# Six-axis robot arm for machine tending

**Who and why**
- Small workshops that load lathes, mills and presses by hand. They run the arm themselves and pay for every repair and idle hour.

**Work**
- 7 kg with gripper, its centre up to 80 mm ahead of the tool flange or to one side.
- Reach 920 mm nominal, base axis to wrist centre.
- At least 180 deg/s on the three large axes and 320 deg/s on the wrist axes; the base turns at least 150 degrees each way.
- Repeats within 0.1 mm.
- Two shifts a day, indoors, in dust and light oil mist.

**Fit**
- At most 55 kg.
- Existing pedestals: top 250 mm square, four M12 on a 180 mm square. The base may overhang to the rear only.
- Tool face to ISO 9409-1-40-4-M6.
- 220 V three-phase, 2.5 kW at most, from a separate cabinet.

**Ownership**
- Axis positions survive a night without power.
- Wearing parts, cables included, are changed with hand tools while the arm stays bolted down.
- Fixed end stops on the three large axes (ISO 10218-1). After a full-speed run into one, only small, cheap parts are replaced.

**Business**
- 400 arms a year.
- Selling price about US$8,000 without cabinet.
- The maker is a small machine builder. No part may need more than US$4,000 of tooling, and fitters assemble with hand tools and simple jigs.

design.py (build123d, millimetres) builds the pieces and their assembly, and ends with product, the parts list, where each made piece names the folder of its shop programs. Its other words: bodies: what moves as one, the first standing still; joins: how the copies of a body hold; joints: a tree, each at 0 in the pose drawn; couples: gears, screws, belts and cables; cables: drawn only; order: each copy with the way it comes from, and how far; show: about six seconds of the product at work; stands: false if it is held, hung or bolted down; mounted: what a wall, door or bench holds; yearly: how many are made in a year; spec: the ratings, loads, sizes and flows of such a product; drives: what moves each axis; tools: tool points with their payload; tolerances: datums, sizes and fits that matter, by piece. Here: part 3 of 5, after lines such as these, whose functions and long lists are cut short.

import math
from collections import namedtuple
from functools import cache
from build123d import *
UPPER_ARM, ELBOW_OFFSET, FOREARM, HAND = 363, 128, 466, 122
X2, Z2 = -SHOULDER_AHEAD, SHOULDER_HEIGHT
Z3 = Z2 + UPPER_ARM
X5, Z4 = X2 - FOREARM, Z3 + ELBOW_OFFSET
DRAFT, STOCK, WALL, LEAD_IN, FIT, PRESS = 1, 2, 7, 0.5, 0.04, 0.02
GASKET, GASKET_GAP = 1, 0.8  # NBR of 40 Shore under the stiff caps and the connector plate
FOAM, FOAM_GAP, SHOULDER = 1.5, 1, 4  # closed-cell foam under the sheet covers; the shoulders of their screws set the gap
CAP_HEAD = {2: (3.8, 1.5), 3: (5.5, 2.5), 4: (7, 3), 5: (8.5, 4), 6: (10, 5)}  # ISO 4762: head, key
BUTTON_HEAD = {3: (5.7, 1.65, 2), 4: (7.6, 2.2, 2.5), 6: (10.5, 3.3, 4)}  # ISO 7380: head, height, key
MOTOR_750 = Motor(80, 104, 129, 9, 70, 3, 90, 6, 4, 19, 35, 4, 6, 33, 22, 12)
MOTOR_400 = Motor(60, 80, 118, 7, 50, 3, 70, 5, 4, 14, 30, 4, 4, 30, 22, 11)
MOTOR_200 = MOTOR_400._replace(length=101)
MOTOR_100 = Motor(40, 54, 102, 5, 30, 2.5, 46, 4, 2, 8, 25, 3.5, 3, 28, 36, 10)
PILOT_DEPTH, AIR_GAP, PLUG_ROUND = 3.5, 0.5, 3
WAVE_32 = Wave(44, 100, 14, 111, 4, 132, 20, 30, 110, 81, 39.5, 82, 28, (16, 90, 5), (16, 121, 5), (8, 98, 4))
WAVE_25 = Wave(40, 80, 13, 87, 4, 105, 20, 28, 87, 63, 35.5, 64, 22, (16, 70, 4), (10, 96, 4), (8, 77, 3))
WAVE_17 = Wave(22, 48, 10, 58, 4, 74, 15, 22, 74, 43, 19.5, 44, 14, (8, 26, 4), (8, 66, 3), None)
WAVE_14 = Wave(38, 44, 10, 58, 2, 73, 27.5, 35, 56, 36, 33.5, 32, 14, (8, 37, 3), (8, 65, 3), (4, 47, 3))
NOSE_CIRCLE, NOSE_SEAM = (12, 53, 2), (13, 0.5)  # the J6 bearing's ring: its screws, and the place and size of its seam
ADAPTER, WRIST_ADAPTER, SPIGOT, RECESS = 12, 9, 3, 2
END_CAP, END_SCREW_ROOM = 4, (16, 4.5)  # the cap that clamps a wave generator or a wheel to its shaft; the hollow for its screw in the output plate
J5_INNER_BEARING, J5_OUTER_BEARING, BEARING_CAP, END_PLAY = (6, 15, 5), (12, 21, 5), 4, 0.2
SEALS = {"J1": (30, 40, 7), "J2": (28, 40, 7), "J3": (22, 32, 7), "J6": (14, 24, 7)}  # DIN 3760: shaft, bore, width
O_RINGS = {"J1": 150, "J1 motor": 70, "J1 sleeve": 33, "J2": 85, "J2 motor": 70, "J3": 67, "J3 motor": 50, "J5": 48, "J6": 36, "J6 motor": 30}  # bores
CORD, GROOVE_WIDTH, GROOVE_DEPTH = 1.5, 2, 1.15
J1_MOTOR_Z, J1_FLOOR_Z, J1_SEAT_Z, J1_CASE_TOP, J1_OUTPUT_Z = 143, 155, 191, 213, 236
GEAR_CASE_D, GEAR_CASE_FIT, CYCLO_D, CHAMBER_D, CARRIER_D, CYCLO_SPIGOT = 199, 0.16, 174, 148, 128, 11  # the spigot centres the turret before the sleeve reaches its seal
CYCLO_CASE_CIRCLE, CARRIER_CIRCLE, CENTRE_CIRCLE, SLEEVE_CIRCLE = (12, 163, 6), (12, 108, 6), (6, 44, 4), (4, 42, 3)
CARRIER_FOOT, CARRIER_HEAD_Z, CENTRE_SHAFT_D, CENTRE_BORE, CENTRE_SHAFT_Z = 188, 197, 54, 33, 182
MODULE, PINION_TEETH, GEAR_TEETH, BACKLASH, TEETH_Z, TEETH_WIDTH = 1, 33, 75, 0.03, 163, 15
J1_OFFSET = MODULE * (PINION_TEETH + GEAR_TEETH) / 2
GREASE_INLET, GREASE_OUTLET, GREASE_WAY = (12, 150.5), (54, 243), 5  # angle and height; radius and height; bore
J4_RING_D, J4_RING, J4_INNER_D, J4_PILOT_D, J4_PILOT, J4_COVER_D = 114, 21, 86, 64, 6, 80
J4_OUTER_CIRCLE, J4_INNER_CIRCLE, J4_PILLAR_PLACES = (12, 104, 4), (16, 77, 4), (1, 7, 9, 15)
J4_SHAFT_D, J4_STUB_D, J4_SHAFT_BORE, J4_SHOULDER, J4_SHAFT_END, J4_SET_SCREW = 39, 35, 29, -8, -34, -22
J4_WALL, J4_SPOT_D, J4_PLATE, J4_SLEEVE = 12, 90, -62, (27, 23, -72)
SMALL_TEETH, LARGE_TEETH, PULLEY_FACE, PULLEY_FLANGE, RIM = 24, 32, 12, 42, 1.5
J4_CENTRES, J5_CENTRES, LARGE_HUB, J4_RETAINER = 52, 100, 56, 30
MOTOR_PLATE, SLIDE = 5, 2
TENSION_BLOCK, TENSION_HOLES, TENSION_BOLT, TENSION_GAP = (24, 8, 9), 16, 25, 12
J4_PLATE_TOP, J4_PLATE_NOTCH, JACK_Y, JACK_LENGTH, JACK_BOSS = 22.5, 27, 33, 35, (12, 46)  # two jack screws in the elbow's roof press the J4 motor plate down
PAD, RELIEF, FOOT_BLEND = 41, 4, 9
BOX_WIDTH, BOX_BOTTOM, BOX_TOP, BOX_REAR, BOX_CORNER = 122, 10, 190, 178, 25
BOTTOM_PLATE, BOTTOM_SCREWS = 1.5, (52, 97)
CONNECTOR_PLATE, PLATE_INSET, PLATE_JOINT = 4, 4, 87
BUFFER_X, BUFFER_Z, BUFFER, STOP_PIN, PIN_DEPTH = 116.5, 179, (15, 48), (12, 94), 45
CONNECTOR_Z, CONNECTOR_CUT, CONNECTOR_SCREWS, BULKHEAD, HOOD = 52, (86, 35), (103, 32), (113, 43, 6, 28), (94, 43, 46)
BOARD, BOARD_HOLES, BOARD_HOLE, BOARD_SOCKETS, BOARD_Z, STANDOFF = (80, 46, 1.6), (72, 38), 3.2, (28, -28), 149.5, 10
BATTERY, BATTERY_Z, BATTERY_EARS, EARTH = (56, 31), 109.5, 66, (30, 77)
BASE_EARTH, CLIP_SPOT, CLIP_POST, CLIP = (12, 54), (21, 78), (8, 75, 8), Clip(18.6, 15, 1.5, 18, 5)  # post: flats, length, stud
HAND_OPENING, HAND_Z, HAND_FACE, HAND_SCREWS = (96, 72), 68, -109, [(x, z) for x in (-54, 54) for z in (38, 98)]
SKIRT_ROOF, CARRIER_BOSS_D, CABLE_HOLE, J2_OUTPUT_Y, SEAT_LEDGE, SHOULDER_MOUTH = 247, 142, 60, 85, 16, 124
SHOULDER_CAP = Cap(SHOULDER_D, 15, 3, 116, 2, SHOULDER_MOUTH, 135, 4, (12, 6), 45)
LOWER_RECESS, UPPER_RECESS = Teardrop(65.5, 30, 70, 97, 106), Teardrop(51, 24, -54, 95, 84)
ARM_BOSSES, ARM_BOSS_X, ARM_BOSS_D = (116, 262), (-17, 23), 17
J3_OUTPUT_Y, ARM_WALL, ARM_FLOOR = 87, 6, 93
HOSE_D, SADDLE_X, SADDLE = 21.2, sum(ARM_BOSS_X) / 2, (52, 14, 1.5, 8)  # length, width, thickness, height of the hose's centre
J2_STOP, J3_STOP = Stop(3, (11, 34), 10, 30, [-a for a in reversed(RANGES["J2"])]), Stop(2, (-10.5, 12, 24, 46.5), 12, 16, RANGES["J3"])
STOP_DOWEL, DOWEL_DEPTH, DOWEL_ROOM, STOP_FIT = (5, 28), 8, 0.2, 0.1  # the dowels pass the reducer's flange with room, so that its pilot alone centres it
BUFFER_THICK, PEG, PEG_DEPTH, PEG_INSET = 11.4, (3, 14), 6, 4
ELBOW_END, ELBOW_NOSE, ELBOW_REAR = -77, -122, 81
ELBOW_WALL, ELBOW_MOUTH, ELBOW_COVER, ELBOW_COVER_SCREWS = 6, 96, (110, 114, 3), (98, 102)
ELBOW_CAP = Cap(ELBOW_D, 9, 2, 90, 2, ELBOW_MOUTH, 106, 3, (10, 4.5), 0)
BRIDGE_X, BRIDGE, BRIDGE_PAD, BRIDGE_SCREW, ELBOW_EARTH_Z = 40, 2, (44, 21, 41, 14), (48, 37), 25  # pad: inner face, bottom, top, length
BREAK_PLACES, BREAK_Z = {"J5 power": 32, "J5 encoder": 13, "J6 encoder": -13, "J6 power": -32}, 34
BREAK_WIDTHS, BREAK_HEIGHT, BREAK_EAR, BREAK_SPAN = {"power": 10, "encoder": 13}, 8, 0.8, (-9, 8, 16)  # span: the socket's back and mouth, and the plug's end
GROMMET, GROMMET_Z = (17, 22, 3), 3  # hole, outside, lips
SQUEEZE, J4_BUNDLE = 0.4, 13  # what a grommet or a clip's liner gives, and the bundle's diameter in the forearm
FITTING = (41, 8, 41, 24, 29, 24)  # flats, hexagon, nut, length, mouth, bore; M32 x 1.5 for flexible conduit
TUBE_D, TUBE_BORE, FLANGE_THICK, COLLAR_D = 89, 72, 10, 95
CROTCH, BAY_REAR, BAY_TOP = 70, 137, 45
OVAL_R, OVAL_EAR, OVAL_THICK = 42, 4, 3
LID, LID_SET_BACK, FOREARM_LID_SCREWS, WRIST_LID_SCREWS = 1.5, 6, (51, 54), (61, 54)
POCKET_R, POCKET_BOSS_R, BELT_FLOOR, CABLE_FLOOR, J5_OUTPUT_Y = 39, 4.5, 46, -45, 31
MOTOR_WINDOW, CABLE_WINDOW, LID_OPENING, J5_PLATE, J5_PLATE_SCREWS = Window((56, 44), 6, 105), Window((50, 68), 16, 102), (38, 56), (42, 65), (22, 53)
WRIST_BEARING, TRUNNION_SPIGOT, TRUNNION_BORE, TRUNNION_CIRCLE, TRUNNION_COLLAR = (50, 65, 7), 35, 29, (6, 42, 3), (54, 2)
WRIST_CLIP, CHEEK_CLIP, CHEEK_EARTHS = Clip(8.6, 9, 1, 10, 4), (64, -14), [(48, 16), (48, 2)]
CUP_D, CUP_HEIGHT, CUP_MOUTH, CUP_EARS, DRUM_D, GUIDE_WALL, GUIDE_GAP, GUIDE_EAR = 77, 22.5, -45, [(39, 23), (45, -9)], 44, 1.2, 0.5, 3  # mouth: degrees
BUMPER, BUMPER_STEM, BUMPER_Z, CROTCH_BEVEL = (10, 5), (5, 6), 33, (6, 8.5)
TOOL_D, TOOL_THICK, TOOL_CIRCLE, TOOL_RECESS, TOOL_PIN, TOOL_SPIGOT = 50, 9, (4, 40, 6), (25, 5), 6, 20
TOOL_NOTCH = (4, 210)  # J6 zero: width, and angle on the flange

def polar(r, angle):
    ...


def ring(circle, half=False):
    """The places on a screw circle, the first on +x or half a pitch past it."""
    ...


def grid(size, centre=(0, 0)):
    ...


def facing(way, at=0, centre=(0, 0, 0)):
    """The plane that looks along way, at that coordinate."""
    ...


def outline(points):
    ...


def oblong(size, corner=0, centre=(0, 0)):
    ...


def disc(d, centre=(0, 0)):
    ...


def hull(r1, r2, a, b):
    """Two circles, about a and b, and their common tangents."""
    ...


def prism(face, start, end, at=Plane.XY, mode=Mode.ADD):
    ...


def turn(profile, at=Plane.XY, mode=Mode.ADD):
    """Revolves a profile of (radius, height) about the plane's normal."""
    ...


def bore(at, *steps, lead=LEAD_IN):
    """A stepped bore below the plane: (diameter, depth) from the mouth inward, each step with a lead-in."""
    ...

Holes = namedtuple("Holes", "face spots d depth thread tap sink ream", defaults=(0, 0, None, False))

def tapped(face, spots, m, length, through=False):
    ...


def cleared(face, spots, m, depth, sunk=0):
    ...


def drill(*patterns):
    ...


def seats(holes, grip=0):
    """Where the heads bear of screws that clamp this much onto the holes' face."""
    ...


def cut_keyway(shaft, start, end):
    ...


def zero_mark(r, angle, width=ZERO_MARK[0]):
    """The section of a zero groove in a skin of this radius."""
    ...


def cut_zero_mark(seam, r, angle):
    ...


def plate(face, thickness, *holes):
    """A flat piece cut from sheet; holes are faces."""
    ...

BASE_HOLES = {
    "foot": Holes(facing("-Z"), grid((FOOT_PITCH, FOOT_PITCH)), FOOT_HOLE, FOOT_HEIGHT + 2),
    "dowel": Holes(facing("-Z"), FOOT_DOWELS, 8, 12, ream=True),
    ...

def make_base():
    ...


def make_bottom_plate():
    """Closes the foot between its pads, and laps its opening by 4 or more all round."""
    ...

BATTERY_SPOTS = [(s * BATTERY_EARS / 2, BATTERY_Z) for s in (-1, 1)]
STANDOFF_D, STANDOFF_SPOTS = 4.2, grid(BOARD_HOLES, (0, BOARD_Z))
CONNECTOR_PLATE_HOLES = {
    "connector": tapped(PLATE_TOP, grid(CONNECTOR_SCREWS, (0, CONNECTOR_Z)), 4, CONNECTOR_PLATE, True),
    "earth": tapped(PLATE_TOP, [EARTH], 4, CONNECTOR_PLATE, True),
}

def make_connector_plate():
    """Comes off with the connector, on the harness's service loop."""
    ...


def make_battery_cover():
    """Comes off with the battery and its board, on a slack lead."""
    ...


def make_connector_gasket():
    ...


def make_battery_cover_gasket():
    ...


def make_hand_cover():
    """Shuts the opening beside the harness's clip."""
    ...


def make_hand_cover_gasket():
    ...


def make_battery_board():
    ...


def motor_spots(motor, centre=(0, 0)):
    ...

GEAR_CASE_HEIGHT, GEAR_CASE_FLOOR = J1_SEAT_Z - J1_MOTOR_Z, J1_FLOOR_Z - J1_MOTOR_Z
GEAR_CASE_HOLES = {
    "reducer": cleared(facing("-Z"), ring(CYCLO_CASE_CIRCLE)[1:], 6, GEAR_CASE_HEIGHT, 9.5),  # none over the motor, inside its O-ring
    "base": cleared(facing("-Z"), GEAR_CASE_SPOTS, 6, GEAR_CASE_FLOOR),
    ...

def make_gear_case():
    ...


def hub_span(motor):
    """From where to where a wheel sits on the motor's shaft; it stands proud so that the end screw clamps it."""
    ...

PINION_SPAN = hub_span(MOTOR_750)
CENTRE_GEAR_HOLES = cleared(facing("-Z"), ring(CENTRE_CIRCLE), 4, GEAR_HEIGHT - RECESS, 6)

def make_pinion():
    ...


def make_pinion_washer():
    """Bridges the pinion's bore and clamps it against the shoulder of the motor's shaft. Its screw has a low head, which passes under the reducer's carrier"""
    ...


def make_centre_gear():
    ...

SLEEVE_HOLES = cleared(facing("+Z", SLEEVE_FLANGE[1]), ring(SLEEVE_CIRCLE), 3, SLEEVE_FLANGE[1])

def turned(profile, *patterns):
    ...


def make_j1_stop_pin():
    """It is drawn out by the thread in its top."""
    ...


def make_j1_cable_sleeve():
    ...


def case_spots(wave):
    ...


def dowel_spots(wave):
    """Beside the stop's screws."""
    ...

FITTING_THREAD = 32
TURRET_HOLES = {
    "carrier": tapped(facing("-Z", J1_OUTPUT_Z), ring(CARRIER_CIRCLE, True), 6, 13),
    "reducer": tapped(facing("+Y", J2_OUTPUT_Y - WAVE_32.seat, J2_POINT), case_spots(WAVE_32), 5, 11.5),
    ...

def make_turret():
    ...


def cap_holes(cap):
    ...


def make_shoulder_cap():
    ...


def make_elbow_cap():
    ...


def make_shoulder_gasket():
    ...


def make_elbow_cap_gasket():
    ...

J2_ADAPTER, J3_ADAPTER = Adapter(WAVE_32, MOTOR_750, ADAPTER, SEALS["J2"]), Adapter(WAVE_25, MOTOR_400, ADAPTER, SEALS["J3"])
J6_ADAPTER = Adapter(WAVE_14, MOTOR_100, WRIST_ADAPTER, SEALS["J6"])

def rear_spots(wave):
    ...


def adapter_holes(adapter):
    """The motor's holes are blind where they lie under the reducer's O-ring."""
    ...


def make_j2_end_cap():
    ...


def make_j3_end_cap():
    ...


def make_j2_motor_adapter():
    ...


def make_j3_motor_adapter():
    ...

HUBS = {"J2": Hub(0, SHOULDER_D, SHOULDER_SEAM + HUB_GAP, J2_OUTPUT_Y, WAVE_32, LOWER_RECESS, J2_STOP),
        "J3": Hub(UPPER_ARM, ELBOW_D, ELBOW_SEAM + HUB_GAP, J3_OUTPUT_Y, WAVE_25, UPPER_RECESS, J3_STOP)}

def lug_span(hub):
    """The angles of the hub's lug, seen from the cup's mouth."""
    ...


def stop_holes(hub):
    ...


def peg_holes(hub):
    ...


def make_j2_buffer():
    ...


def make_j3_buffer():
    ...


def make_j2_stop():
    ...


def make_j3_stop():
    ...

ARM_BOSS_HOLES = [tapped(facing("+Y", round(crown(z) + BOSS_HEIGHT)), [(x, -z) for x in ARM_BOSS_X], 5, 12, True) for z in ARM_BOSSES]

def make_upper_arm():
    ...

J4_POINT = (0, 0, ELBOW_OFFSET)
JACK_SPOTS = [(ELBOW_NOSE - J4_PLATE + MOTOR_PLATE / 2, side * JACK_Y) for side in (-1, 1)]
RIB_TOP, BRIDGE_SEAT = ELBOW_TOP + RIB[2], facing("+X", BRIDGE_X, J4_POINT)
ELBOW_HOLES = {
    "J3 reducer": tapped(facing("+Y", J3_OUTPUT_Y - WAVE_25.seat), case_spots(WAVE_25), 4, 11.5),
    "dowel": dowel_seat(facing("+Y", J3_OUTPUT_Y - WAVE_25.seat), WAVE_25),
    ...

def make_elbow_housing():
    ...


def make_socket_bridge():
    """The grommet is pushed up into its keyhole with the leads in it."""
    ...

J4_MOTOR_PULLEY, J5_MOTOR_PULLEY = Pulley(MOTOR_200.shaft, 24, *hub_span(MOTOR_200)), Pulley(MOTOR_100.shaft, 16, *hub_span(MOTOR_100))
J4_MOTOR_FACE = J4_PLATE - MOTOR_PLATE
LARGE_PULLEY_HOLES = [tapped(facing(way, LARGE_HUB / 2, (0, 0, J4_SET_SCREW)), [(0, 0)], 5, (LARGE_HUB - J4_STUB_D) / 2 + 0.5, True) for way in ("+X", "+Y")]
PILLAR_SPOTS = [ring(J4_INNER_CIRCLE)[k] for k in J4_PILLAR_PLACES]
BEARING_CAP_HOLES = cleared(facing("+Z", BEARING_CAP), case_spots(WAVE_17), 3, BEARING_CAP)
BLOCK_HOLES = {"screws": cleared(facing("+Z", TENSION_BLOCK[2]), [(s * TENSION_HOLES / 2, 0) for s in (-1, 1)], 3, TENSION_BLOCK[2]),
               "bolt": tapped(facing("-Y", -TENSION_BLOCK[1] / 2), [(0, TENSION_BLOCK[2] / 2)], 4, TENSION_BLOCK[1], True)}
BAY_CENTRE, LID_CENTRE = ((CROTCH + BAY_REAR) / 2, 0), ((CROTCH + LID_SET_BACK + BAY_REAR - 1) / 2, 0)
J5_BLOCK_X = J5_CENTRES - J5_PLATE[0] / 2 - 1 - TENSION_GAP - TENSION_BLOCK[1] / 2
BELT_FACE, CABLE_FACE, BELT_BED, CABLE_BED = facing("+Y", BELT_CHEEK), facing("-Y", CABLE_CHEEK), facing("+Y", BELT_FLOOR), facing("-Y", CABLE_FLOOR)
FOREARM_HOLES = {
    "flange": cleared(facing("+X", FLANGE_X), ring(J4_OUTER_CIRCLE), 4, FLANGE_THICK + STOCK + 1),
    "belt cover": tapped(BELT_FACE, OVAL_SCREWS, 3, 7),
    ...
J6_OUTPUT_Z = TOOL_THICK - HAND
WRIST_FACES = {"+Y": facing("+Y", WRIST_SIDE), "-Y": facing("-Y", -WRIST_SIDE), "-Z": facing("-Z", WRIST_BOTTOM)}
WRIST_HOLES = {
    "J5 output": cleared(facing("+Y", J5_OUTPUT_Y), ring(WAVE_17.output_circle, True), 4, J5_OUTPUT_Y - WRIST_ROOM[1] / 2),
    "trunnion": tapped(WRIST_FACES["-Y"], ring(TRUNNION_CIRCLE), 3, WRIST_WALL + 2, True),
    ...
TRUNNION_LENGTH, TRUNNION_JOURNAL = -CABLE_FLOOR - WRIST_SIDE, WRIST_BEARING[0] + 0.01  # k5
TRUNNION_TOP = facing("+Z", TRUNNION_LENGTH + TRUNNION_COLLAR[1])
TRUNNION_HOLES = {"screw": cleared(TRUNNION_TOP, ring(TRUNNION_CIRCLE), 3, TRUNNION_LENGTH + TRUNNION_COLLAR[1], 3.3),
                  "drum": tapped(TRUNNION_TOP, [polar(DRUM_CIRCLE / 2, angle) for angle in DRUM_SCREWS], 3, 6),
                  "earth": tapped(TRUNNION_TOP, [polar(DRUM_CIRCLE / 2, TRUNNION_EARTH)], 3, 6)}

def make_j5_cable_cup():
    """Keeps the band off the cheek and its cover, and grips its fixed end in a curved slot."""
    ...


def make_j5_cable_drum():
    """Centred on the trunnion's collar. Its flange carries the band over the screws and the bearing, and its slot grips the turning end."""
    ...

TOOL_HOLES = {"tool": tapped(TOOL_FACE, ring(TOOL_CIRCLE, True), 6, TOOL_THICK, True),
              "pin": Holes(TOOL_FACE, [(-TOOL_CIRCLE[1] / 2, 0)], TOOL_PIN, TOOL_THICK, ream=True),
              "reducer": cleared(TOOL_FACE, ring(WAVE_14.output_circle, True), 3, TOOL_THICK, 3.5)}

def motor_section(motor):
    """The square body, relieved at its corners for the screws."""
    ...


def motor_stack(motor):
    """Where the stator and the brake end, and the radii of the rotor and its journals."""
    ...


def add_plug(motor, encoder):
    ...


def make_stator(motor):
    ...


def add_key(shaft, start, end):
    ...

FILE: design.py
def end_tap(motor):
    return tapped(facing("+Z", motor.reach), [(0, 0)], motor.tap, 3 * motor.tap)


def make_rotor(motor):
    end, back, drum, journal = motor_stack(motor)
    front = -motor.flange - 4.2
    with BuildPart() as rotor:
        turn([(0, back - 8), (journal, back - 8), (journal, end + 4.2), (drum, end + 4.2), (drum, front), (journal, front), (journal, motor.shoulder),
              (motor.shaft / 2 - 0.005, motor.shoulder), (motor.shaft / 2 - 0.005, motor.reach, -LEAD_IN), (0, motor.reach)])
        add_key(motor.shaft, 0.35 * motor.reach, motor.reach - 2)
        drill(end_tap(motor))
    return rotor.part


def make_brake(motor):
    end, back, _, journal = motor_stack(motor)
    with BuildPart() as brake:
        prism(motor_section(motor) - disc(2 * journal + 1), back, end)
        add_plug(motor, False)
    return brake.part


def make_encoder(motor):
    _, back, _, journal = motor_stack(motor)
    with BuildPart() as encoder:
        prism(motor_section(motor), -motor.length, back)
        prism(disc(2 * journal + 1), back - 9, back, mode=Mode.SUBTRACT)
        add_plug(motor, True)
    return encoder.part


def race(r, z, size):
    """The vee of a crossed roller or angular-contact bearing, from below upward."""
    return [(r, z - size), (r + size, z), (r, z + size)]


def groove(bore_d, at):
    prism(disc(bore_d + CORD + GROOVE_WIDTH) - disc(bore_d + CORD - GROOVE_WIDTH), -GROOVE_DEPTH, 0, at, Mode.SUBTRACT)


def wave_holes(wave):
    """The tapped holes of a strain wave unit: in its output, and in its case."""
    half, m = wave in (WAVE_17, WAVE_14), wave.output_circle[2]
    output = [tapped(Plane.XY, ring(wave.output_circle, half), m, wave.plate - 1, True)]
    case = [tapped(facing("-Z", -wave.length), rear_spots(wave), wave.rear_circle[2], 10, True)] if wave.rear_circle else []
    return output, case + [tapped(facing("+Z", -wave.nose), ring(NOSE_CIRCLE, True), 2, 10, True)._replace(sink=(6, 2.5))] * (wave is WAVE_14)


def make_wave_case(wave, o_ring):
    """Circular spline and the outer ring of the output bearing."""
    r, cup, back, body = wave.output / 2 + 0.1, wave.cup / 2 + 0.1, -wave.length, (wave.body - FIT) / 2
    nose, wall = (wave.nose_d - FIT) / 2, -wave.rim - 0.5
    rear = [(body, back, -0.3), (body, -wave.seat)] if wave.seat < wave.length else []
    with BuildPart() as case:
        turn([(wave.mouth / 2, back), *rear, (wave.flange / 2, -wave.seat), (wave.flange / 2, -wave.top), (nose, -wave.top), (nose, -wave.nose, -0.3), (r, -wave.nose),
              *race(r, -(wave.nose + wave.plate) / 2, 1.5)[::-1], (r, -wave.plate - 0.2), (cup, -wave.plate - 0.2), (cup, wall + 0.2), (wave.mouth / 2, wall + 0.2)])
        drill(cleared(facing("+Z", -wave.top), case_spots(wave), wave.case_circle[2], wave.seat - wave.top), *wave_holes(wave)[1])
        groove(o_ring, facing("-Z", back))
        if wave in (WAVE_32, WAVE_25):
            drill(Holes(facing("+Z", -wave.top), dowel_spots(wave), STOP_DOWEL[0] + DOWEL_ROOM, wave.seat - wave.top))
        if wave is WAVE_14:
            cut_zero_mark(facing("+Z", -wave.nose), wave.nose_d / 2, TOOL_NOTCH[1])
            prism(disc(wave.flange) - disc(wave.nose_d - 2 * NOSE_SEAM[1]), -sum(NOSE_SEAM), -NOSE_SEAM[0], mode=Mode.SUBTRACT)
    return case.part


def make_wave_output(wave):
    """Flexspline, with the output flange and the inner ring of its bearing. The J6 end screw goes in through its middle."""
    r, cup, inside = (wave.output - FIT) / 2, wave.cup / 2, facing("-Z", -wave.plate)
    with BuildPart() as output:
        turn([(0, -wave.plate), (cup - 1, -wave.plate), (cup - 1, -wave.rim), (cup, -wave.rim), (cup, -wave.plate), (r, -wave.plate), *race(r, -(wave.nose + wave.plate) / 2, 1.5),
              (r, 0, -0.3), (0, 0)])
        drill(*wave_holes(wave)[0])
        if wave is WAVE_14:
            bore(Plane.XY, (TOOL_SPIGOT, RECESS + 0.5), (END_SCREW_ROOM[0], wave.plate), lead=0)
        elif wave is WAVE_17:
            _, outside, width = J5_INNER_BEARING
            bore(inside, (outside, width + END_PLAY), (outside - 3, width + 1.5), lead=0.3)
        else:
            bore(inside, END_SCREW_ROOM, lead=0)
    return output.part


def make_wave_generator(adapter):
    """Its hub is keyed to the motor's shaft."""
    wave, motor, thick, _ = adapter
    rim, hub, cam, face = 0.5 - wave.rim, wave.hub / 2, wave.cup / 2 - 1.1, -wave.length - thick
    start, end = (face + z for z in hub_span(motor))
    with BuildPart() as generator:
        turn([(motor.shaft / 2, start), (hub, start, -LEAD_IN), (hub, rim), (cam, rim), (cam, rim + 8, -LEAD_IN), (hub, rim + 8), (hub, end), (motor.shaft / 2, end)])
        cut_keyway(motor.shaft, face, 0)
    return generator.part


J5_SHAFT_END = J5_OUTPUT_Y - BELT_FLOOR - MOTOR_100.reach
J5_SHAFT_TAP = tapped(facing("-Z", J5_SHAFT_END), [(0, 0)], MOTOR_100.tap, 9)


def make_j5_wave_generator():
    """On an input shaft, with a journal at each side of the cam."""
    wave, shaft = WAVE_17, MOTOR_100.shaft / 2 - 0.005
    rim, hub, cam, shoulder, seat = 0.5 - wave.rim, wave.hub / 2, wave.cup / 2 - 1.1, -wave.length - BEARING_CAP - 0.5, RECESS - wave.length
    inner, outer, tip = J5_INNER_BEARING[0] / 2 + 0.003, J5_OUTER_BEARING[0] / 2 + 0.003, J5_INNER_BEARING[2] - wave.plate  # k5
    with BuildPart() as generator:
        turn([(0, J5_SHAFT_END), (shaft, J5_SHAFT_END, -LEAD_IN), (shaft, shoulder), (outer, shoulder, -0.3), (outer, seat), (hub, seat), (hub, rim), (cam, rim), (cam, rim + 7, -LEAD_IN),
              (inner + 1, rim + 7), (inner + 1, -wave.plate), (inner, -wave.plate), (inner, tip, -0.3), (0, tip)])
        add_key(MOTOR_100.shaft, J5_SHAFT_END + 2, shoulder - 1)
        drill(J5_SHAFT_TAP)
    return generator.part


J4_FIXED_HOLES = tapped(facing("-Z"), ring(J4_INNER_CIRCLE), 4, 11, True)
J4_OUTPUT_HOLES = [tapped(facing("+Z", J4_RING), ring(J4_OUTER_CIRCLE), 4, 13, True), tapped(facing("+Z", J4_RING + J4_PILOT), ring(SLEEVE_CIRCLE), 3, 8, True)]


def make_j4_circular_spline():
    r, pilot, shaft = J4_INNER_D / 2, (J4_PILOT_D - FIT) / 2, J4_SHAFT_D / 2 + 0.1
    with BuildPart() as spline:
        turn([(shaft, -J4_PILOT), (pilot, -J4_PILOT, -0.3), (pilot, 0), (r, 0), *race(r, 7, 3), (r, 14), (WAVE_25.cup / 2 + 0.1, 14), (WAVE_25.cup / 2 + 0.1, 2), (shaft, 2)])
        drill(J4_FIXED_HOLES)
    return spline.part


def make_j4_flexspline():
    """Hat-shaped, fast to the dark outer ring and the front cover."""
    r, cup, cover, top, shaft = J4_INNER_D / 2 + 0.1, WAVE_25.cup / 2, (J4_COVER_D - FIT) / 2, J4_RING + J4_PILOT, J4_SHAFT_D / 2 + 0.1
    with BuildPart() as output:
        turn([(r, 0.5), (J4_RING_D / 2, 0.5, -0.3), (J4_RING_D / 2, J4_RING, -0.3), (cover, J4_RING), (cover, top, -0.3), (J4_SLEEVE[0] / 2 + 0.05, top, -LEAD_IN), (J4_SLEEVE[0] / 2 + 0.05, J4_RING - 3),
              (shaft, J4_RING - 3), (shaft, 14.2), (cup - 1, 14.2), (cup - 1, 2.5), (cup, 2.5), (cup, 14.2), (r, 14.2), *race(r, 7, 3)[::-1]])
        drill(*J4_OUTPUT_HOLES)
        prism(zero_mark(J4_RING_D / 2, 90), 0, J4_RING, mode=Mode.SUBTRACT)  # engraved in line with the forearm's mark
    return output.part


def make_j4_wave_generator():
    r, stub, inside, cam = J4_SHAFT_D / 2, J4_STUB_D / 2 - 0.01, J4_SHAFT_BORE / 2, WAVE_25.cup / 2 - 1.1
    with BuildPart() as generator:
        turn([(inside, J4_SHAFT_END), (stub, J4_SHAFT_END, -LEAD_IN), (stub, J4_SHOULDER), (r, J4_SHOULDER), (r, 2.3), (cam, 2.3), (cam, 11), (r, 11), (r, J4_RING - 3.3), (inside, J4_RING - 3.3)])
        for way in ("+X", "+Y"):  # flats for the set screws
            prism(oblong((12, 12)), 0, 2, facing(way, J4_STUB_D / 2 - 0.5, (0, 0, J4_SET_SCREW)), Mode.SUBTRACT)
    return generator.part


CYCLO_CASE_HOLES = tapped(facing("-Z", J1_SEAT_Z), ring(CYCLO_CASE_CIRCLE), 6, 19, True)
CARRIER_HOLES = cleared(facing("-Z", CARRIER_FOOT), ring(CARRIER_CIRCLE, True), 6, J1_OUTPUT_Z - CARRIER_FOOT, CARRIER_HEAD_Z - CARRIER_FOOT)
CARRIER_SLEEVE_HOLES = tapped(facing("+Z", J1_OUTPUT_Z), ring(SLEEVE_CIRCLE), 3, 8, True)
CENTRE_SHAFT_HOLES = tapped(facing("-Z", CENTRE_SHAFT_Z), ring(CENTRE_CIRCLE), 4, 10, True)


def carrier_races(r):
    return race(r, J1_SEAT_Z + 4, 3) + race(r, J1_OUTPUT_Z - 13, 3)


def make_cycloidal_case():
    r, body, low, top = CARRIER_D / 2 + 0.1, (CHAMBER_D - FIT) / 2, J1_SEAT_Z - CYCLO_SPIGOT, J1_OUTPUT_Z - 6
    with BuildPart() as case:
        turn([(r, CARRIER_FOOT), (body - 6, CARRIER_FOOT), (body - 6, low), (body, low, -1), (body, J1_SEAT_Z), (CYCLO_D / 2, J1_SEAT_Z), (CYCLO_D / 2, J1_CASE_TOP), (body, J1_CASE_TOP),
              (body, top), (r, top), *carrier_races(r)[::-1]])
        groove(O_RINGS["J1"], facing("-Z", J1_SEAT_Z))
        drill(CYCLO_CASE_HOLES)
    return case.part


def make_cycloidal_carrier():
    r, inside, roof = (CARRIER_D - FIT) / 2, CENTRE_SHAFT_D / 2 + 0.1, J1_OUTPUT_Z - 11
    with BuildPart() as carrier:
        turn([(inside, CARRIER_FOOT), (r, CARRIER_FOOT), *carrier_races(r), (r, J1_OUTPUT_Z, -0.3), (SEALS["J1"][0] / 2 + 0.05, J1_OUTPUT_Z, -LEAD_IN), (SEALS["J1"][0] / 2 + 0.05, roof), (inside, roof),
              *race(inside, roof - 8, 3)[::-1]])
        groove(O_RINGS["J1 sleeve"], facing("+Z", J1_OUTPUT_Z))
        drill(CARRIER_HOLES, CARRIER_SLEEVE_HOLES)
        prism(disc(GREASE_WAY, (GREASE_OUTLET[0], 0)), CARRIER_FOOT, J1_OUTPUT_Z, mode=Mode.SUBTRACT)  # the grease's way up through the gearing
    return carrier.part


def make_cycloidal_input():
    r, top = (CENTRE_SHAFT_D - FIT) / 2, J1_OUTPUT_Z - 11
    return turned([(CENTRE_BORE / 2, CENTRE_SHAFT_Z), (r, CENTRE_SHAFT_Z, -0.3), *race(r, top - 8, 3), (r, top - 0.3), (CENTRE_BORE / 2, top - 0.3)], CENTRE_SHAFT_HOLES)


def make_bearing_ring(size, outer):
    inside, outside, width = size
    r, vee = (inside + outside) / 4, (outside - inside) / 10
    return turned([(outside / 2, 0, -0.3), (outside / 2, width, -0.3), (r + 0.05, width), *race(r + 0.05, width / 2, vee)[::-1], (r + 0.05, 0)] if outer else
                  [(inside / 2, 0, -0.3), (r, 0), *race(r, width / 2, vee), (r, width), (inside / 2, width, -0.3)])


def make_lip_seal(shaft, outside, width):
    r, big = shaft / 2, outside / 2
    return turned([(r + 1, 0), (big, 0), (big, width), (big - 1.2, width), (big - 1.2, 1.5), (r + 2, 1.5), (r + 2, width - 1), (r + 0.8, width - 1), (r, width - 2), (r, width - 3), (r + 1, width - 4.5)])


def make_o_ring(bore_d):
    with BuildPart() as o_ring:
        Torus((bore_d + CORD) / 2, CORD / 2)
    return o_ring.part


def make_dowel(d, length):
    return turned([(0, 0), (d / 2, 0, -0.3), (d / 2, length, -0.3), (0, length)])


def make_conduit_fitting():
    flats, hexagon, nut, length, mouth, inside = FITTING
    with BuildPart() as fitting:
        with BuildSketch():
            RegularPolygon(flats / 2, 6, major_radius=False)
        extrude(amount=hexagon)
        prism(hexagon_of(nut).rotate(Axis.Z, 30), hexagon + 1, length - 8)
        turn([(0, -11), (FITTING_THREAD / 2, -11, -0.8), (FITTING_THREAD / 2, 1), (nut / 2 - 0.3, 1), (nut / 2 - 0.3, length - 3, 5), (mouth / 2 + 2, length), (0, length)])
        bore(facing("+Z", length), (mouth, length / 3), (HOSE_D + 0.4, length - hexagon))
        bore(facing("-Z", -11), (inside, 4), (HOSE_D - 3, 11 + hexagon), lead=1)
    return fitting.part


def make_saddle():
    length, width, thick, height = SADDLE
    r = HOSE_D / 2 + 0.1
    with BuildPart() as saddle:
        prism(hull(r + thick, r + thick, (0, -r), (0, height)) & oblong((length, 4 * r), centre=(0, 2 * r)), -width / 2, width / 2, facing("-Y"))
        prism(oblong((length, width), 4), 0, thick)
        prism(hull(r, r, (0, -r), (0, height)), -width, width, facing("-Y"), Mode.SUBTRACT)
        drill(cleared(facing("+Z", thick), [(x - SADDLE_X, 0) for x in ARM_BOSS_X], 5, thick))
    return saddle.part


INSERT_DEPTH, CLIP_POST_HOLE = 13, tapped(facing("+Z", CLIP_POST[1]), [(0, 0)], 5, 10)


def make_bulkhead():
    width, height, flange, collar = BULKHEAD
    with BuildPart() as housing:
        prism(oblong((width, height), 4), 0, flange)
        prism(oblong((HOOD[0], height), 4), flange, collar - 6)
        prism(oblong((HOOD[0] - 6, height - 6), 2), collar - 6, collar)
        prism(oblong((CONNECTOR_CUT[0] - 6, CONNECTOR_CUT[1] - 2), 2), -INSERT_DEPTH, 0)
        drill(cleared(facing("+Z", flange), grid(CONNECTOR_SCREWS), 4, flange))
    return housing.part


def make_hood():
    width, height, length = HOOD
    start = BULKHEAD[3] - 6
    with BuildPart() as hood:
        prism(oblong((width, height - 2), 4), start, BULKHEAD[3] + length - 1)
        fillet(hood.edges().group_by(Axis.Z)[-1], 2)
        prism(oblong((width + 1, height + 6), 5), start, start + 12)
        prism(oblong((width + 12, height - 20), 4), start + 16, start + 28)
        prism(oblong((width - 16, height + 1), 1.5), start + 12, start + 30)
        prism(oblong((width - 6, height - 6), 2), start, BULKHEAD[3], mode=Mode.SUBTRACT)
    return hood.part


def make_battery_pack():
    with BuildPart() as pack:
        prism(oblong(BATTERY, 2), 0, 9)
        prism(hull(5, 5, (-BATTERY_EARS / 2, 0), (BATTERY_EARS / 2, 0)), 0, 3)
        with Locations((0, -7.5, 9), (0, 7.5, 9)):
            Cylinder(7.25, 50, rotation=(0, 90, 0))
        drill(cleared(facing("+Z", 3), [(x, 0) for x, _ in BATTERY_SPOTS], 3, 3))
    return pack.part


def make_earth_lug(m):
    with BuildPart() as lug:
        prism(hull(m, 2.5, (0, 0), (12, 0)), 0, 1)
        with Locations((11, 0, 2.5)):
            Cylinder(2.2, 8, rotation=(0, 90, 0))
        drill(Holes(facing("+Z", 1), [(0, 0)], m + 0.3, 1))
    return lug.part


def make_break_socket(width):
    """Its two ears snap into the bridge."""
    half, (back, mouth, _) = BREAK_HEIGHT / 2, BREAK_SPAN
    root, ear, catch = half + BREAK_EAR, half + 2 * BREAK_EAR, BRIDGE + 0.05
    with BuildPart() as housing:
        prism(oblong((width, BREAK_HEIGHT)), back, mouth)
        prism(oblong((width, 2 * ear + 4)), -1.5, 0)
        for side in (-1, 1):
            barb = [(root, 0), (ear, 0), (ear, catch), (ear + 0.6, catch), (ear, mouth - 2), (root, mouth - 2)]
            prism(outline([(side * y, z) for y, z in barb]), -2, 2, facing("+X"))
        prism(oblong((width - 2, BREAK_HEIGHT - 2)), 1, mouth, mode=Mode.SUBTRACT)
    return housing.part


def make_break_plug(width):
    _, mouth, end = BREAK_SPAN
    with BuildPart() as plug:
        prism(oblong((width - 2, BREAK_HEIGHT - 2)), 1, mouth)
        prism(oblong((width, BREAK_HEIGHT)), mouth, end)
        prism(oblong((4, 4), centre=(0, BREAK_HEIGHT / 2)), mouth + 0.5, end)
    return plug.part


def make_grommet():
    inside, waist, outside, lip = (J4_BUNDLE - SQUEEZE) / 2, GROMMET[0] / 2 + 0.1, GROMMET[1] / 2, GROMMET[2]
    return turned([(inside, -lip, 1), (outside, -lip, 1), (outside, 0), (waist, 0), (waist, BRIDGE), (outside, BRIDGE), (outside, BRIDGE + lip, 1), (inside, BRIDGE + lip, 1)])


def make_clip_post():
    flats, length, stud = CLIP_POST
    with BuildPart() as post:
        prism(hexagon_of(flats), 0, length)
        prism(disc(5), -stud, 0)
        drill(CLIP_POST_HOLE)
    return post.part


def clip_centre(clip):
    return 0, clip.offset, clip.bore / 2 + clip.band


def make_cable_clip(clip):
    inside, width, band, offset, screw = clip
    centre = clip_centre(clip)[1:]
    with BuildPart() as loop:
        prism(disc(inside + 2 * band, centre), -width / 2, width / 2, facing("+X"))
        prism(oblong((width, offset + width / 2), centre=(0, (offset - width / 2) / 2)), 0, band)
        prism(disc(inside, centre), -width, width, facing("+X"), Mode.SUBTRACT)
        drill(cleared(facing("+Z", band), [(0, 0)], screw, band))
    return loop.part


def socket(key, top, depth):
    with BuildSketch(Plane.XY.offset(top), mode=Mode.PRIVATE) as hexagon:
        RegularPolygon(key / 2, 6, major_radius=False)
    extrude(hexagon.sketch, -depth, mode=Mode.SUBTRACT)


SEMS, WASHER = "socket cap screw with captive washer ISO 10644", 0.8


def shoulder_screw(cover):
    return f"shoulder screw, low head, {SHOULDER} x {FOAM_GAP + cover:g} M3x5"


def shoulder_length(name):
    return float(name.split()[-2])


@cache
def make_screw(name):
    """A standard screw by its name, such as ISO4762 M4x12."""
    kind, size = name.split(" M")
    m, length = map(int, size.split("x"))
    shank = [(0, -length), (m / 2, -length, -0.12 * m), (m / 2, 0)]
    with BuildPart() as screw:
        if kind == "ISO4762":
            head, key = CAP_HEAD[m]
            turn(shank + [(head / 2, 0), (head / 2, m, -0.1 * m), (0, m)])
            socket(key, m, 0.55 * m)
        elif kind == "ISO7380":
            head, height, key = BUTTON_HEAD[m]
            turn(shank + [(head / 2, 0), (head / 2, 0.75 * height, 0.6 * height), (0.65 * key, height), (0, height)])
            socket(key, height, 0.6 * height)
        elif kind.startswith("shoulder"):
            (head, height, key), grip = BUTTON_HEAD[m], shoulder_length(name)
            turn([(r, z - grip, *edge) for r, z, *edge in shank] + [(SHOULDER / 2, -grip), (SHOULDER / 2, 0), (head / 2 + 0.4, 0), (head / 2 + 0.4, height, 0.5), (0, height)])
            socket(key, height, 0.8 * height)
        elif kind == SEMS:
            head, key = CAP_HEAD[m]
            turn([(0, WASHER - length), (m / 2, WASHER - length, -0.12 * m), (m / 2, 0), (head / 2 + 1, 0), (head / 2 + 1, WASHER), (head / 2, WASHER), (head / 2, WASHER + m, -0.1 * m), (0, WASHER + m)])
            socket(key, WASHER + m, 0.55 * m)
        elif kind == "ISO4017":
            turn(shank + [(0, 0)])
            prism(hexagon_of(7), 0, 2.8)
        else:
            turn(shank + [(0, 0)])
            socket(m / 2, 0, 0.45 * m)
    return screw.part


def hexagon_of(flats):
    return outline([polar(flats / math.sqrt(3), 60 * k) for k in range(6)])


def make_locknut():
    return plate(hexagon_of(7), 3.2, disc(4))


def make_washer(inside, outside, thickness):
    return plate(disc(outside), thickness, disc(inside))


def make_bumper():
    (d, height), (stem, length) = BUMPER, BUMPER_STEM
    return turned([(0, -length), (stem / 2 + 0.05, -length, -LEAD_IN), (stem / 2 + 0.05, 0), (d / 2, 0), (d / 2, height, 1), (0, height)])


# ================================================================ where the pieces stand
def on(place, holes, grip=0):
    return [place * seat for seat in seats(holes, grip)]


ARM, ELBOW, FORK = Pos(X2, 0, Z2), Pos(X2, 0, Z3), Pos(X5, 0, Z4)
GEAR_CASE, J1_MOTOR, CENTRE_GEAR, J1_SLEEVE = Pos(0, 0, J1_MOTOR_Z), Pos(J1_OFFSET, 0, J1_MOTOR_Z), Pos(0, 0, TEETH_Z), Pos(0, 0, J1_OUTPUT_Z)
J2_UNIT, J3_UNIT = ARM * facing("+Y", J2_OUTPUT_Y).location, ELBOW * facing("+Y", J3_OUTPUT_Y).location
J4_UNIT, J5_UNIT = ELBOW * facing("-X", ELBOW_NOSE, J4_POINT).location, FORK * facing("-Y", J5_OUTPUT_Y).location
J6_UNIT = FORK * facing("-Z", J6_OUTPUT_Z).location
PLUGS_AFT, PLUGS_UP = Rot(0, 0, -90), Rot(0, 0, 180)
J2_FLANGE, J3_FLANGE = J2_UNIT * Pos(0, 0, -WAVE_32.length - ADAPTER), J3_UNIT * Pos(0, 0, -WAVE_25.length - ADAPTER)
J2_MOTOR, J3_MOTOR, J6_MOTOR = J2_FLANGE * PLUGS_AFT, J3_FLANGE * PLUGS_AFT, J6_UNIT * Pos(0, 0, -WAVE_14.length - WRIST_ADAPTER)
J4_SLIDE = J4_UNIT * Pos(0, 0, J4_MOTOR_FACE)
J4_MOTOR, J4_SLEEVE_AT = J4_SLIDE * Pos(0, -J4_CENTRES, 0), J4_UNIT * Pos(0, 0, J4_RING + J4_PILOT)
J5_INPUT = FORK * BELT_BED.location
J5_SLIDE = J5_INPUT * Pos(J5_CENTRES, 0, 0)
J5_MOTOR = J5_SLIDE * PLUGS_UP
BLOCK = J5_INPUT * Pos(J5_BLOCK_X, 0, 0) * PLUGS_AFT
TRUNNION = FORK * WRIST_FACES["-Y"].location
BEARING = TRUNNION * Pos(0, 0, TRUNNION_LENGTH - WRIST_BEARING[2])
J5_BACK = FORK * facing("+Y", J5_OUTPUT_Y + WAVE_17.length).location
J5_INNER_AT, J5_OUTER_AT = J5_UNIT * Pos(0, 0, -WAVE_17.plate), J5_BACK * Pos(0, 0, -RECESS)
SHAFT_ENDS = {joint: at * Pos(0, 0, hub_span(motor)[1]) for joint, at, motor in (("J2", J2_MOTOR, MOTOR_750), ("J3", J3_MOTOR, MOTOR_400), ("J6", J6_MOTOR, MOTOR_100))}
PILLARS = [J4_UNIT * Pos(*p, -J4_WALL) * Rot(180, 0, 0) for p in PILLAR_SPOTS]
ON_GASKET, UNDER_CAP = Pos(0, 0, GASKET_GAP), Pos(0, 0, (GASKET_GAP - GASKET) / 2)
ON_FOAM, UNDER_COVER = Pos(0, 0, FOAM_GAP), Pos(0, 0, (FOAM_GAP - FOAM) / 2)
REAR = facing("+X", BOX_REAR).location
PANEL = REAR * ON_GASKET
HAND_SIDE = facing("-Y", HAND_FACE).location
CONNECTOR = PANEL * Pos(0, CONNECTOR_Z, CONNECTOR_PLATE)
INWARD = Rot(0, 180, 0)
BATTERY_AT = PANEL * Pos(0, BATTERY_Z, 0) * INWARD
CUP_AT, DRUM_AT, BRIDGE_AT = FORK * CABLE_BED.location, TRUNNION * TRUNNION_TOP.location, ELBOW * BRIDGE_SEAT.location
BREAKS = {name: BRIDGE_AT * Pos(y, BREAK_Z, 0) for name, y in BREAK_PLACES.items()}

EARTHS = [PANEL * Pos(*EARTH, 0) * INWARD, *on(GEAR_CASE, GEAR_CASE_HOLES["earth"]), *on(FORK, FOREARM_HOLES["earth"]), *[at * Rot(0, 0, -90) for at in on(ELBOW, ELBOW_HOLES["earth"])]]
WRIST_EARTH = on(TRUNNION, TRUNNION_HOLES["earth"])[0] * Rot(0, 0, -90)
WRIST_CLIP_AT = on(FORK, FOREARM_HOLES["clip"])[0] * Rot(0, 0, 180)
POST = GEAR_CASE * seats(GEAR_CASE_HOLES["clip"])[0] * Rot(0, 0, 180)
CLIP_AT = POST * Pos(0, 0, CLIP_POST[1])
STOPS = {"J2": J2_UNIT * Pos(0, 0, -WAVE_32.top), "J3": J3_UNIT * Pos(0, 0, -WAVE_25.top)}
BOARD_AT = PANEL * Pos(0, BOARD_Z, CONNECTOR_PLATE - STANDOFF) * INWARD
SHOULDER_MOUTH_AT, ELBOW_MOUTH_AT = TURRET_HOLES["cap"].face.location, ELBOW * ELBOW_HOLES["cap"].face.location
ELBOW_BACK = ELBOW * ELBOW_HOLES["cover"].face.location
OVALS = [FORK * BELT_FACE.location, FORK * CABLE_FACE.location]
FOREARM_TOP, WRIST_TOP = FORK * Pos(*LID_CENTRE, BAY_TOP), FORK * Pos(0, 0, BAY_TOP)
FITTINGS = [seats(TURRET_HOLES["fitting"])[0], ELBOW * seats(ELBOW_HOLES["fitting"])[0]]
SADDLES = [ARM * holes.face.location * Pos(SADDLE_X, holes.spots[0][1], 0) for holes in ARM_BOSS_HOLES]
HERE, SERRATED = Location(), 1


def from_behind(place, motor):
    """The screws through a motor's flange."""
    return [place * Pos(*p, -motor.flange) * INWARD for p in motor_spots(motor)]


def case_seats(unit, wave, first=0):
    return [unit * Pos(*p, -wave.top) for p in case_spots(wave)[first:]]


def breaks(kind):
    return [BREAKS[f"{joint} {kind}"] for joint in ("J5", "J6")]


def buffers(hub):
    floor, (start, end) = ARM * peg_holes(hub).face.location, lug_span(hub)
    return [floor * Rot(0, 0, end), floor * Pos(0, 0, BUFFER_THICK) * Rot(0, 0, start) * Rot(180, 0, 0)]


PLATE_SEATS = [J4_SLIDE * Pos(*p, 0) * INWARD for p in PILLAR_SPOTS] + [J5_SLIDE * Pos(*p, MOTOR_PLATE) for p in grid(J5_PLATE_SCREWS)]
SCREWS = {  # piece: standard, places
    "Gear case screw": ("ISO4762 M6x25", on(HERE, BASE_HOLES["gear case"], GEAR_CASE_FLOOR)),
    "Grease plug": ("ISO4026 M6x8", on(GEAR_CASE, GEAR_CASE_HOLES["grease"], -0.5) + on(HERE, TURRET_HOLES["grease"], -0.5)),
    "J1 case screw": ("ISO4762 M6x55", on(GEAR_CASE, GEAR_CASE_HOLES["reducer"])),
    "J1 output screw": ("ISO4762 M6x50", on(HERE, CARRIER_HOLES)),
    "Centre gear screw, thread lock": ("ISO4762 M4x20", on(CENTRE_GEAR, CENTRE_GEAR_HOLES)),
    "Pinion screw, thread lock": ("ISO7380 M6x16", [J1_MOTOR * Pos(0, 0, PINION_SPAN[1] + END_CAP)]),
    "J1 motor screw": ("ISO4762 M6x16", from_behind(J1_MOTOR, MOTOR_750)),
    "Sleeve screw, thread lock": ("ISO4762 M3x10", on(J1_SLEEVE, SLEEVE_HOLES) + on(J4_SLEEVE_AT, SLEEVE_HOLES)),
    "Bottom plate screw": ("ISO7380 M4x8", on(HERE, BASE_HOLES["bottom plate"], BOTTOM_PLATE)),
    "Connector plate screw": ("ISO7380 M4x12", on(HERE, BASE_HOLES["connector plate"], GASKET_GAP + CONNECTOR_PLATE)),
    "Battery cover screw": ("ISO7380 M4x12", on(HERE, BASE_HOLES["battery cover"], GASKET_GAP + CONNECTOR_PLATE)),
    "Hand cover screw": ("ISO7380 M4x12", on(HERE, BASE_HOLES["hand cover"], GASKET_GAP + CONNECTOR_PLATE)),
    "Connector screw": ("ISO4762 M4x10", on(PANEL, CONNECTOR_PLATE_HOLES["connector"], BULKHEAD[2])),
    "Battery screw": ("ISO7380 M3x6", [BATTERY_AT * Pos(x, 0, 3) for x, _ in BATTERY_SPOTS]),
    "Board screw": ("ISO7380 M3x6", [BOARD_AT * Pos(*p, BOARD[2]) for p in grid(BOARD_HOLES)]),
    "Plate earth screw": ("ISO7380 M4x6", [EARTHS[0] * Pos(0, 0, 1 + SERRATED)]),
    "Earth screw": ("ISO7380 M4x8", [at * Pos(0, 0, 1 + SERRATED) for at in EARTHS[1:]]),
    "Clip screw": ("ISO4762 M5x8", [CLIP_AT * Pos(0, 0, CLIP.band)]),
    "Wrist clip screw": ("ISO7380 M4x8", [WRIST_CLIP_AT * Pos(0, 0, WRIST_CLIP.band)]),
    "Wrist earth screw": ("ISO7380 M3x6", [WRIST_EARTH * Pos(0, 0, 1 + SERRATED)]),
    "Drum screw, thread lock": ("ISO7380 M3x8", on(TRUNNION, TRUNNION_HOLES["drum"], GUIDE_EAR)),
    "Cup screw, thread lock": ("ISO7380 M3x8", on(FORK, FOREARM_HOLES["cup"], GUIDE_EAR)),
    "Bridge screw": ("ISO7380 M4x8", on(ELBOW, ELBOW_HOLES["bridge"], BRIDGE)),
    "J2 adapter screw": ("ISO4762 M4x16", on(J2_FLANGE, adapter_holes(J2_ADAPTER)["reducer"])),
    "J2 case screw": ("ISO4762 M5x20", case_seats(J2_UNIT, WAVE_32, J2_STOP.screws)),
    "J2 stop screw": ("ISO4762 M5x30", on(STOPS["J2"], stop_holes(HUBS["J2"])["screw"])),
    "J2 motor screw": ("ISO4762 M6x16", from_behind(J2_FLANGE, MOTOR_750)),
    "J2 end screw, thread lock": ("ISO4762 M6x16", [SHAFT_ENDS["J2"] * Pos(0, 0, END_CAP)]),
    "J2 output screw": ("ISO4762 M5x20", on(J2_UNIT, wave_holes(WAVE_32)[0][0], LOWER_RECESS.floor - J2_OUTPUT_Y)),
    "Shoulder cap screw": ("ISO4762 M4x20", on(SHOULDER_MOUTH_AT * ON_GASKET, cap_holes(SHOULDER_CAP))),
    "Saddle screw": ("ISO4762 M5x10", [seat for holes in ARM_BOSS_HOLES for seat in on(ARM, holes, SADDLE[2])]),
    "J3 adapter screw": ("ISO4762 M3x16", on(J3_FLANGE, adapter_holes(J3_ADAPTER)["reducer"])),
    "J3 case screw": ("ISO4762 M4x16", case_seats(J3_UNIT, WAVE_25, J3_STOP.screws)),
    "J3 stop screw": ("ISO4762 M4x30", on(STOPS["J3"], stop_holes(HUBS["J3"])["screw"])),
    "J3 motor screw": ("ISO4762 M5x14", from_behind(J3_FLANGE, MOTOR_400)),
    "J3 end screw, thread lock": ("ISO4762 M4x12", [SHAFT_ENDS["J3"] * Pos(0, 0, END_CAP)]),
    "J3 output screw": ("ISO4762 M4x16", on(J3_UNIT, wave_holes(WAVE_25)[0][0], UPPER_RECESS.floor - J3_OUTPUT_Y)),
    "Elbow cap screw": ("ISO4762 M3x12", on(ELBOW_MOUTH_AT * ON_GASKET, cap_holes(ELBOW_CAP))),
    "J4 case screw": ("ISO4762 M4x20", [J4_UNIT * Pos(*p, -J4_WALL) * INWARD for p in ring(J4_INNER_CIRCLE) if p not in PILLAR_SPOTS]),
    "Pulley set screw, thread lock": ("ISO4026 M5x8", [on(J4_UNIT, holes, 8 - holes.tap)[0] for holes in LARGE_PULLEY_HOLES]),
    "J4 motor screw": ("ISO4762 M5x12", from_behind(J4_MOTOR, MOTOR_200)),
    "J4 pulley screw, thread lock": ("ISO4762 M4x12", [J4_MOTOR * Pos(0, 0, J4_MOTOR_PULLEY.end + END_CAP)]),
    "Motor plate screw": (f"{SEMS} M4x12", PLATE_SEATS),
    "Jack screw, thread lock": (f"ISO4026 M5x{JACK_LENGTH}", [ELBOW * Pos(*p, ELBOW_OFFSET + J4_PLATE_TOP + JACK_LENGTH) for p in JACK_SPOTS]),
    "Block screw": ("ISO4762 M3x14", on(BLOCK, BLOCK_HOLES["screws"])),
    "Tension bolt": (f"ISO4017 M4x{TENSION_BOLT}", on(BLOCK, BLOCK_HOLES["bolt"], TENSION_BOLT - TENSION_GAP - TENSION_BLOCK[1])),
    "Elbow cover screw": (shoulder_screw(ELBOW_COVER[2]), on(ELBOW, ELBOW_HOLES["cover"], FOAM_GAP + ELBOW_COVER[2])),
    "J4 output screw": ("ISO4762 M4x20", on(J4_UNIT, J4_OUTPUT_HOLES[0], FLANGE_THICK)),
    "J5 case screw": ("ISO4762 M3x20", on(J5_BACK, BEARING_CAP_HOLES)),
    "J5 output screw": ("ISO4762 M4x12", on(J5_UNIT, wave_holes(WAVE_17)[0][0], WRIST_HOLES["J5 output"].depth)),
    "J5 motor screw": ("ISO4762 M4x10", from_behind(J5_SLIDE, MOTOR_100)),
    "J5 pulley screw, thread lock": ("ISO4762 M3x10", [at * Pos(0, 0, J5_MOTOR_PULLEY.end + RIM) for at in (J5_MOTOR, J5_INPUT)]),
    "Trunnion screw": ("ISO4762 M3x20", on(TRUNNION, TRUNNION_HOLES["screw"])),
    "J6 adapter screw": ("ISO4762 M3x12", on(J6_MOTOR, adapter_holes(J6_ADAPTER)["reducer"])),
    "J6 motor screw": ("ISO4762 M4x12", from_behind(J6_MOTOR, MOTOR_100)),
    "J6 end screw, thread lock": ("ISO4762 M3x12", [SHAFT_ENDS["J6"] * Pos(0, 0, END_CAP)]),
    "J6 case screw": ("ISO4762 M3x14", case_seats(J6_UNIT, WAVE_14)),
    "J6 nose screw": ("ISO4762 M2x6", on(J6_UNIT, wave_holes(WAVE_14)[1][1])),
    "Tool flange screw": ("ISO4762 M3x12", on(J6_UNIT, TOOL_HOLES["reducer"])),
    "Wrist plug": ("ISO4026 M3x6", on(FORK, WRIST_HOLES["port"], -0.5)),
    "Oval cover screw": (shoulder_screw(OVAL_THICK), [seat for name in ("belt cover", "cable cover") for seat in on(FORK, FOREARM_HOLES[name], FOAM_GAP + OVAL_THICK)]),
    "Forearm lid screw": (shoulder_screw(LID), on(FORK, FOREARM_HOLES["lid"], FOAM_GAP + LID)),
    "Wrist lid screw": (shoulder_screw(LID), on(FORK, WRIST_HOLES["lid"], FOAM_GAP + LID)),
}


def screws(name):
    standard, places = SCREWS[name]
    return [place * make_screw(standard) for place in places]


def each(places, piece):
    return [place * piece for place in places]


if __name__ == "__main__":
    big_motors, small_motors, cord = [J1_MOTOR, J2_MOTOR], [J5_MOTOR, J6_MOTOR], Pos(0, 0, GROOVE_DEPTH / 2)
    assembly = Compound(children=[
        HERE * make_base(),  # Base-1
        Pos(0, 0, RELIEF - BOTTOM_PLATE) * make_bottom_plate(),  # Bottom plate-1
        REAR * UNDER_CAP * make_connector_gasket(),  # Connector gasket-1
        PANEL * make_connector_plate(),  # Connector plate-1
        CONNECTOR * make_bulkhead(),  # Connector socket-1
        CONNECTOR * make_hood(),  # Connector hood-1
        REAR * UNDER_CAP * make_battery_cover_gasket(),  # Battery cover gasket-1
        PANEL * make_battery_cover(),  # Battery cover-1
        HAND_SIDE * UNDER_CAP * make_hand_cover_gasket(),  # Hand cover gasket-1
        HAND_SIDE * ON_GASKET * make_hand_cover(),  # Hand cover-1
        BATTERY_AT * make_battery_pack(),  # Encoder battery-1
        BOARD_AT * make_battery_board(),  # Battery board-1
        *each([PANEL * Pos(*p, CONNECTOR_PLATE) * INWARD for p in STANDOFF_SPOTS], make_washer(3, STANDOFF_D, STANDOFF)),  # Standoff
        *each(EARTHS, make_earth_lug(4)),  # Earth lug
        *each([at * Pos(0, 0, 1) for at in EARTHS], make_washer(4.3, 8, SERRATED)),  # Earth washer
        POST * make_clip_post(),  # Clip post-1
        CLIP_AT * make_cable_clip(CLIP),  # Cable clip-1
        WRIST_CLIP_AT * make_cable_clip(WRIST_CLIP),  # Wrist clip-1
        WRIST_EARTH * make_earth_lug(3),  # Wrist earth lug-1
        WRIST_EARTH * Pos(0, 0, 1) * make_washer(3.2, 6, SERRATED),  # Wrist earth washer-1
        CUP_AT * make_j5_cable_cup(),  # J5 cable cup-1
        DRUM_AT * make_j5_cable_drum(),  # J5 cable drum-1
        BRIDGE_AT * make_socket_bridge(),  # Socket bridge-1
        BRIDGE_AT * Pos(0, GROMMET_Z, 0) * make_grommet(),  # Bridge grommet-1
        *each(breaks("power"), make_break_socket(BREAK_WIDTHS["power"])),  # Power socket
        *each(breaks("power"), make_break_plug(BREAK_WIDTHS["power"])),  # Power plug
        *each(breaks("encoder"), make_break_socket(BREAK_WIDTHS["encoder"])),  # Signal socket
        *each(breaks("encoder"), make_break_plug(BREAK_WIDTHS["encoder"])),  # Signal plug
        Pos(BUFFER_X, 0, BUFFER_Z - PIN_DEPTH) * make_j1_stop_pin(),  # J1 stop pin-1
        Pos(BUFFER_X, 0, BUFFER_Z) * make_washer(STOP_PIN[0] - 0.2, *BUFFER),  # J1 buffer-1
        GEAR_CASE * make_gear_case(),  # Gear case-1
        Pos(0, 0, J1_FLOOR_Z - SEALS["J1"][2]) * make_lip_seal(*SEALS["J1"]),  # J1 lip seal-1
        Pos(0, 0, J1_SEAT_Z) * cord * make_o_ring(O_RINGS["J1"]),  # J1 O-ring-1
        J1_MOTOR * cord * make_o_ring(O_RINGS["J1 motor"]),  # J1 motor O-ring-1
        J1_SLEEVE * INWARD * cord * make_o_ring(O_RINGS["J1 sleeve"]),  # J1 sleeve O-ring-1
        *each(big_motors, make_stator(MOTOR_750)),  # Stator 750 W
        *each(big_motors, make_rotor(MOTOR_750)),  # Rotor 750 W
        *each(big_motors, make_brake(MOTOR_750)),  # Brake 750 W
        *each(big_motors, make_encoder(MOTOR_750)),  # Encoder 750 W
        J1_MOTOR * make_pinion(),  # J1 pinion-1
        J1_MOTOR * Pos(0, 0, PINION_SPAN[1]) * make_pinion_washer(),  # Pinion washer-1
        CENTRE_GEAR * make_centre_gear(),  # J1 centre gear-1
        HERE * make_cycloidal_case(),  # J1 reducer case-1
        HERE * make_cycloidal_carrier(),  # J1 reducer carrier-1
        HERE * make_cycloidal_input(),  # J1 reducer input-1
        J1_SLEEVE * make_j1_cable_sleeve(),  # J1 cable sleeve-1
        HERE * make_turret(),  # Turret-1
        *each(FITTINGS, make_conduit_fitting()),  # Conduit fitting
        J2_UNIT * make_wave_case(WAVE_32, O_RINGS["J2"]),  # J2 circular spline-1
        J2_UNIT * make_wave_output(WAVE_32),  # J2 flexspline-1
        J2_UNIT * PLUGS_AFT * make_wave_generator(J2_ADAPTER),  # J2 wave generator-1
        J2_FLANGE * make_j2_motor_adapter(),  # J2 motor adapter-1
        J2_FLANGE * Pos(0, 0, PILOT_DEPTH) * make_lip_seal(*SEALS["J2"]),  # J2 lip seal-1
        J2_FLANGE * Pos(0, 0, ADAPTER) * cord * make_o_ring(O_RINGS["J2"]),  # J2 O-ring-1
        J2_FLANGE * cord * make_o_ring(O_RINGS["J2 motor"]),  # J2 motor O-ring-1
        SHAFT_ENDS["J2"] * make_j2_end_cap(),  # J2 end cap-1
        STOPS["J2"] * make_j2_stop(),  # J2 stop-1
        SHOULDER_MOUTH_AT * UNDER_CAP * make_shoulder_gasket(),  # Shoulder gasket-1
        SHOULDER_MOUTH_AT * ON_GASKET * make_shoulder_cap(),  # Shoulder cap-1
        ARM * make_upper_arm(),  # Upper arm-1
        *each([at for hub in HUBS.values() for at in on(ARM, peg_holes(hub), -PEG_DEPTH)], make_dowel(*PEG)),  # Buffer peg
        *each(buffers(HUBS["J2"]), make_j2_buffer()),  # J2 buffer
        *each(buffers(HUBS["J3"]), make_j3_buffer()),  # J3 buffer
        *each(SADDLES, make_saddle()),  # Hose saddle
        ELBOW * make_elbow_housing(),  # Elbow housing-1
        J3_UNIT * make_wave_case(WAVE_25, O_RINGS["J3"]),  # J3 circular spline-1
        J3_UNIT * make_wave_output(WAVE_25),  # J3 flexspline-1
        J3_UNIT * PLUGS_AFT * make_wave_generator(J3_ADAPTER),  # J3 wave generator-1
        J3_FLANGE * make_j3_motor_adapter(),  # J3 motor adapter-1
        J3_FLANGE * Pos(0, 0, PILOT_DEPTH) * make_lip_seal(*SEALS["J3"]),  # J3 lip seal-1
        J3_FLANGE * Pos(0, 0, ADAPTER) * cord * make_o_ring(O_RINGS["J3"]),  # J3 O-ring-1
        J3_FLANGE * cord * make_o_ring(O_RINGS["J3 motor"]),  # J3 motor O-ring-1
        SHAFT_ENDS["J3"] * make_j3_end_cap(),  # J3 end cap-1
        STOPS["J3"] * make_j3_stop(),  # J3 stop-1
        *each(on(HERE, TURRET_HOLES["dowel"], -DOWEL_DEPTH) + on(ELBOW, ELBOW_HOLES["dowel"], -DOWEL_DEPTH), make_dowel(*STOP_DOWEL)),  # Stop dowel
        J3_MOTOR * make_stator(MOTOR_400),  # Stator 400 W-1
        J3_MOTOR * make_rotor(MOTOR_400),  # Rotor 400 W-1
        J3_MOTOR * make_brake(MOTOR_400),  # Brake 400 W-1
        J3_MOTOR * make_encoder(MOTOR_400),  # Encoder 400 W-1
        ELBOW_MOUTH_AT * UNDER_CAP * make_elbow_cap_gasket(),  # Elbow cap gasket-1
        ELBOW_MOUTH_AT * ON_GASKET * make_elbow_cap(),  # Elbow cap-1
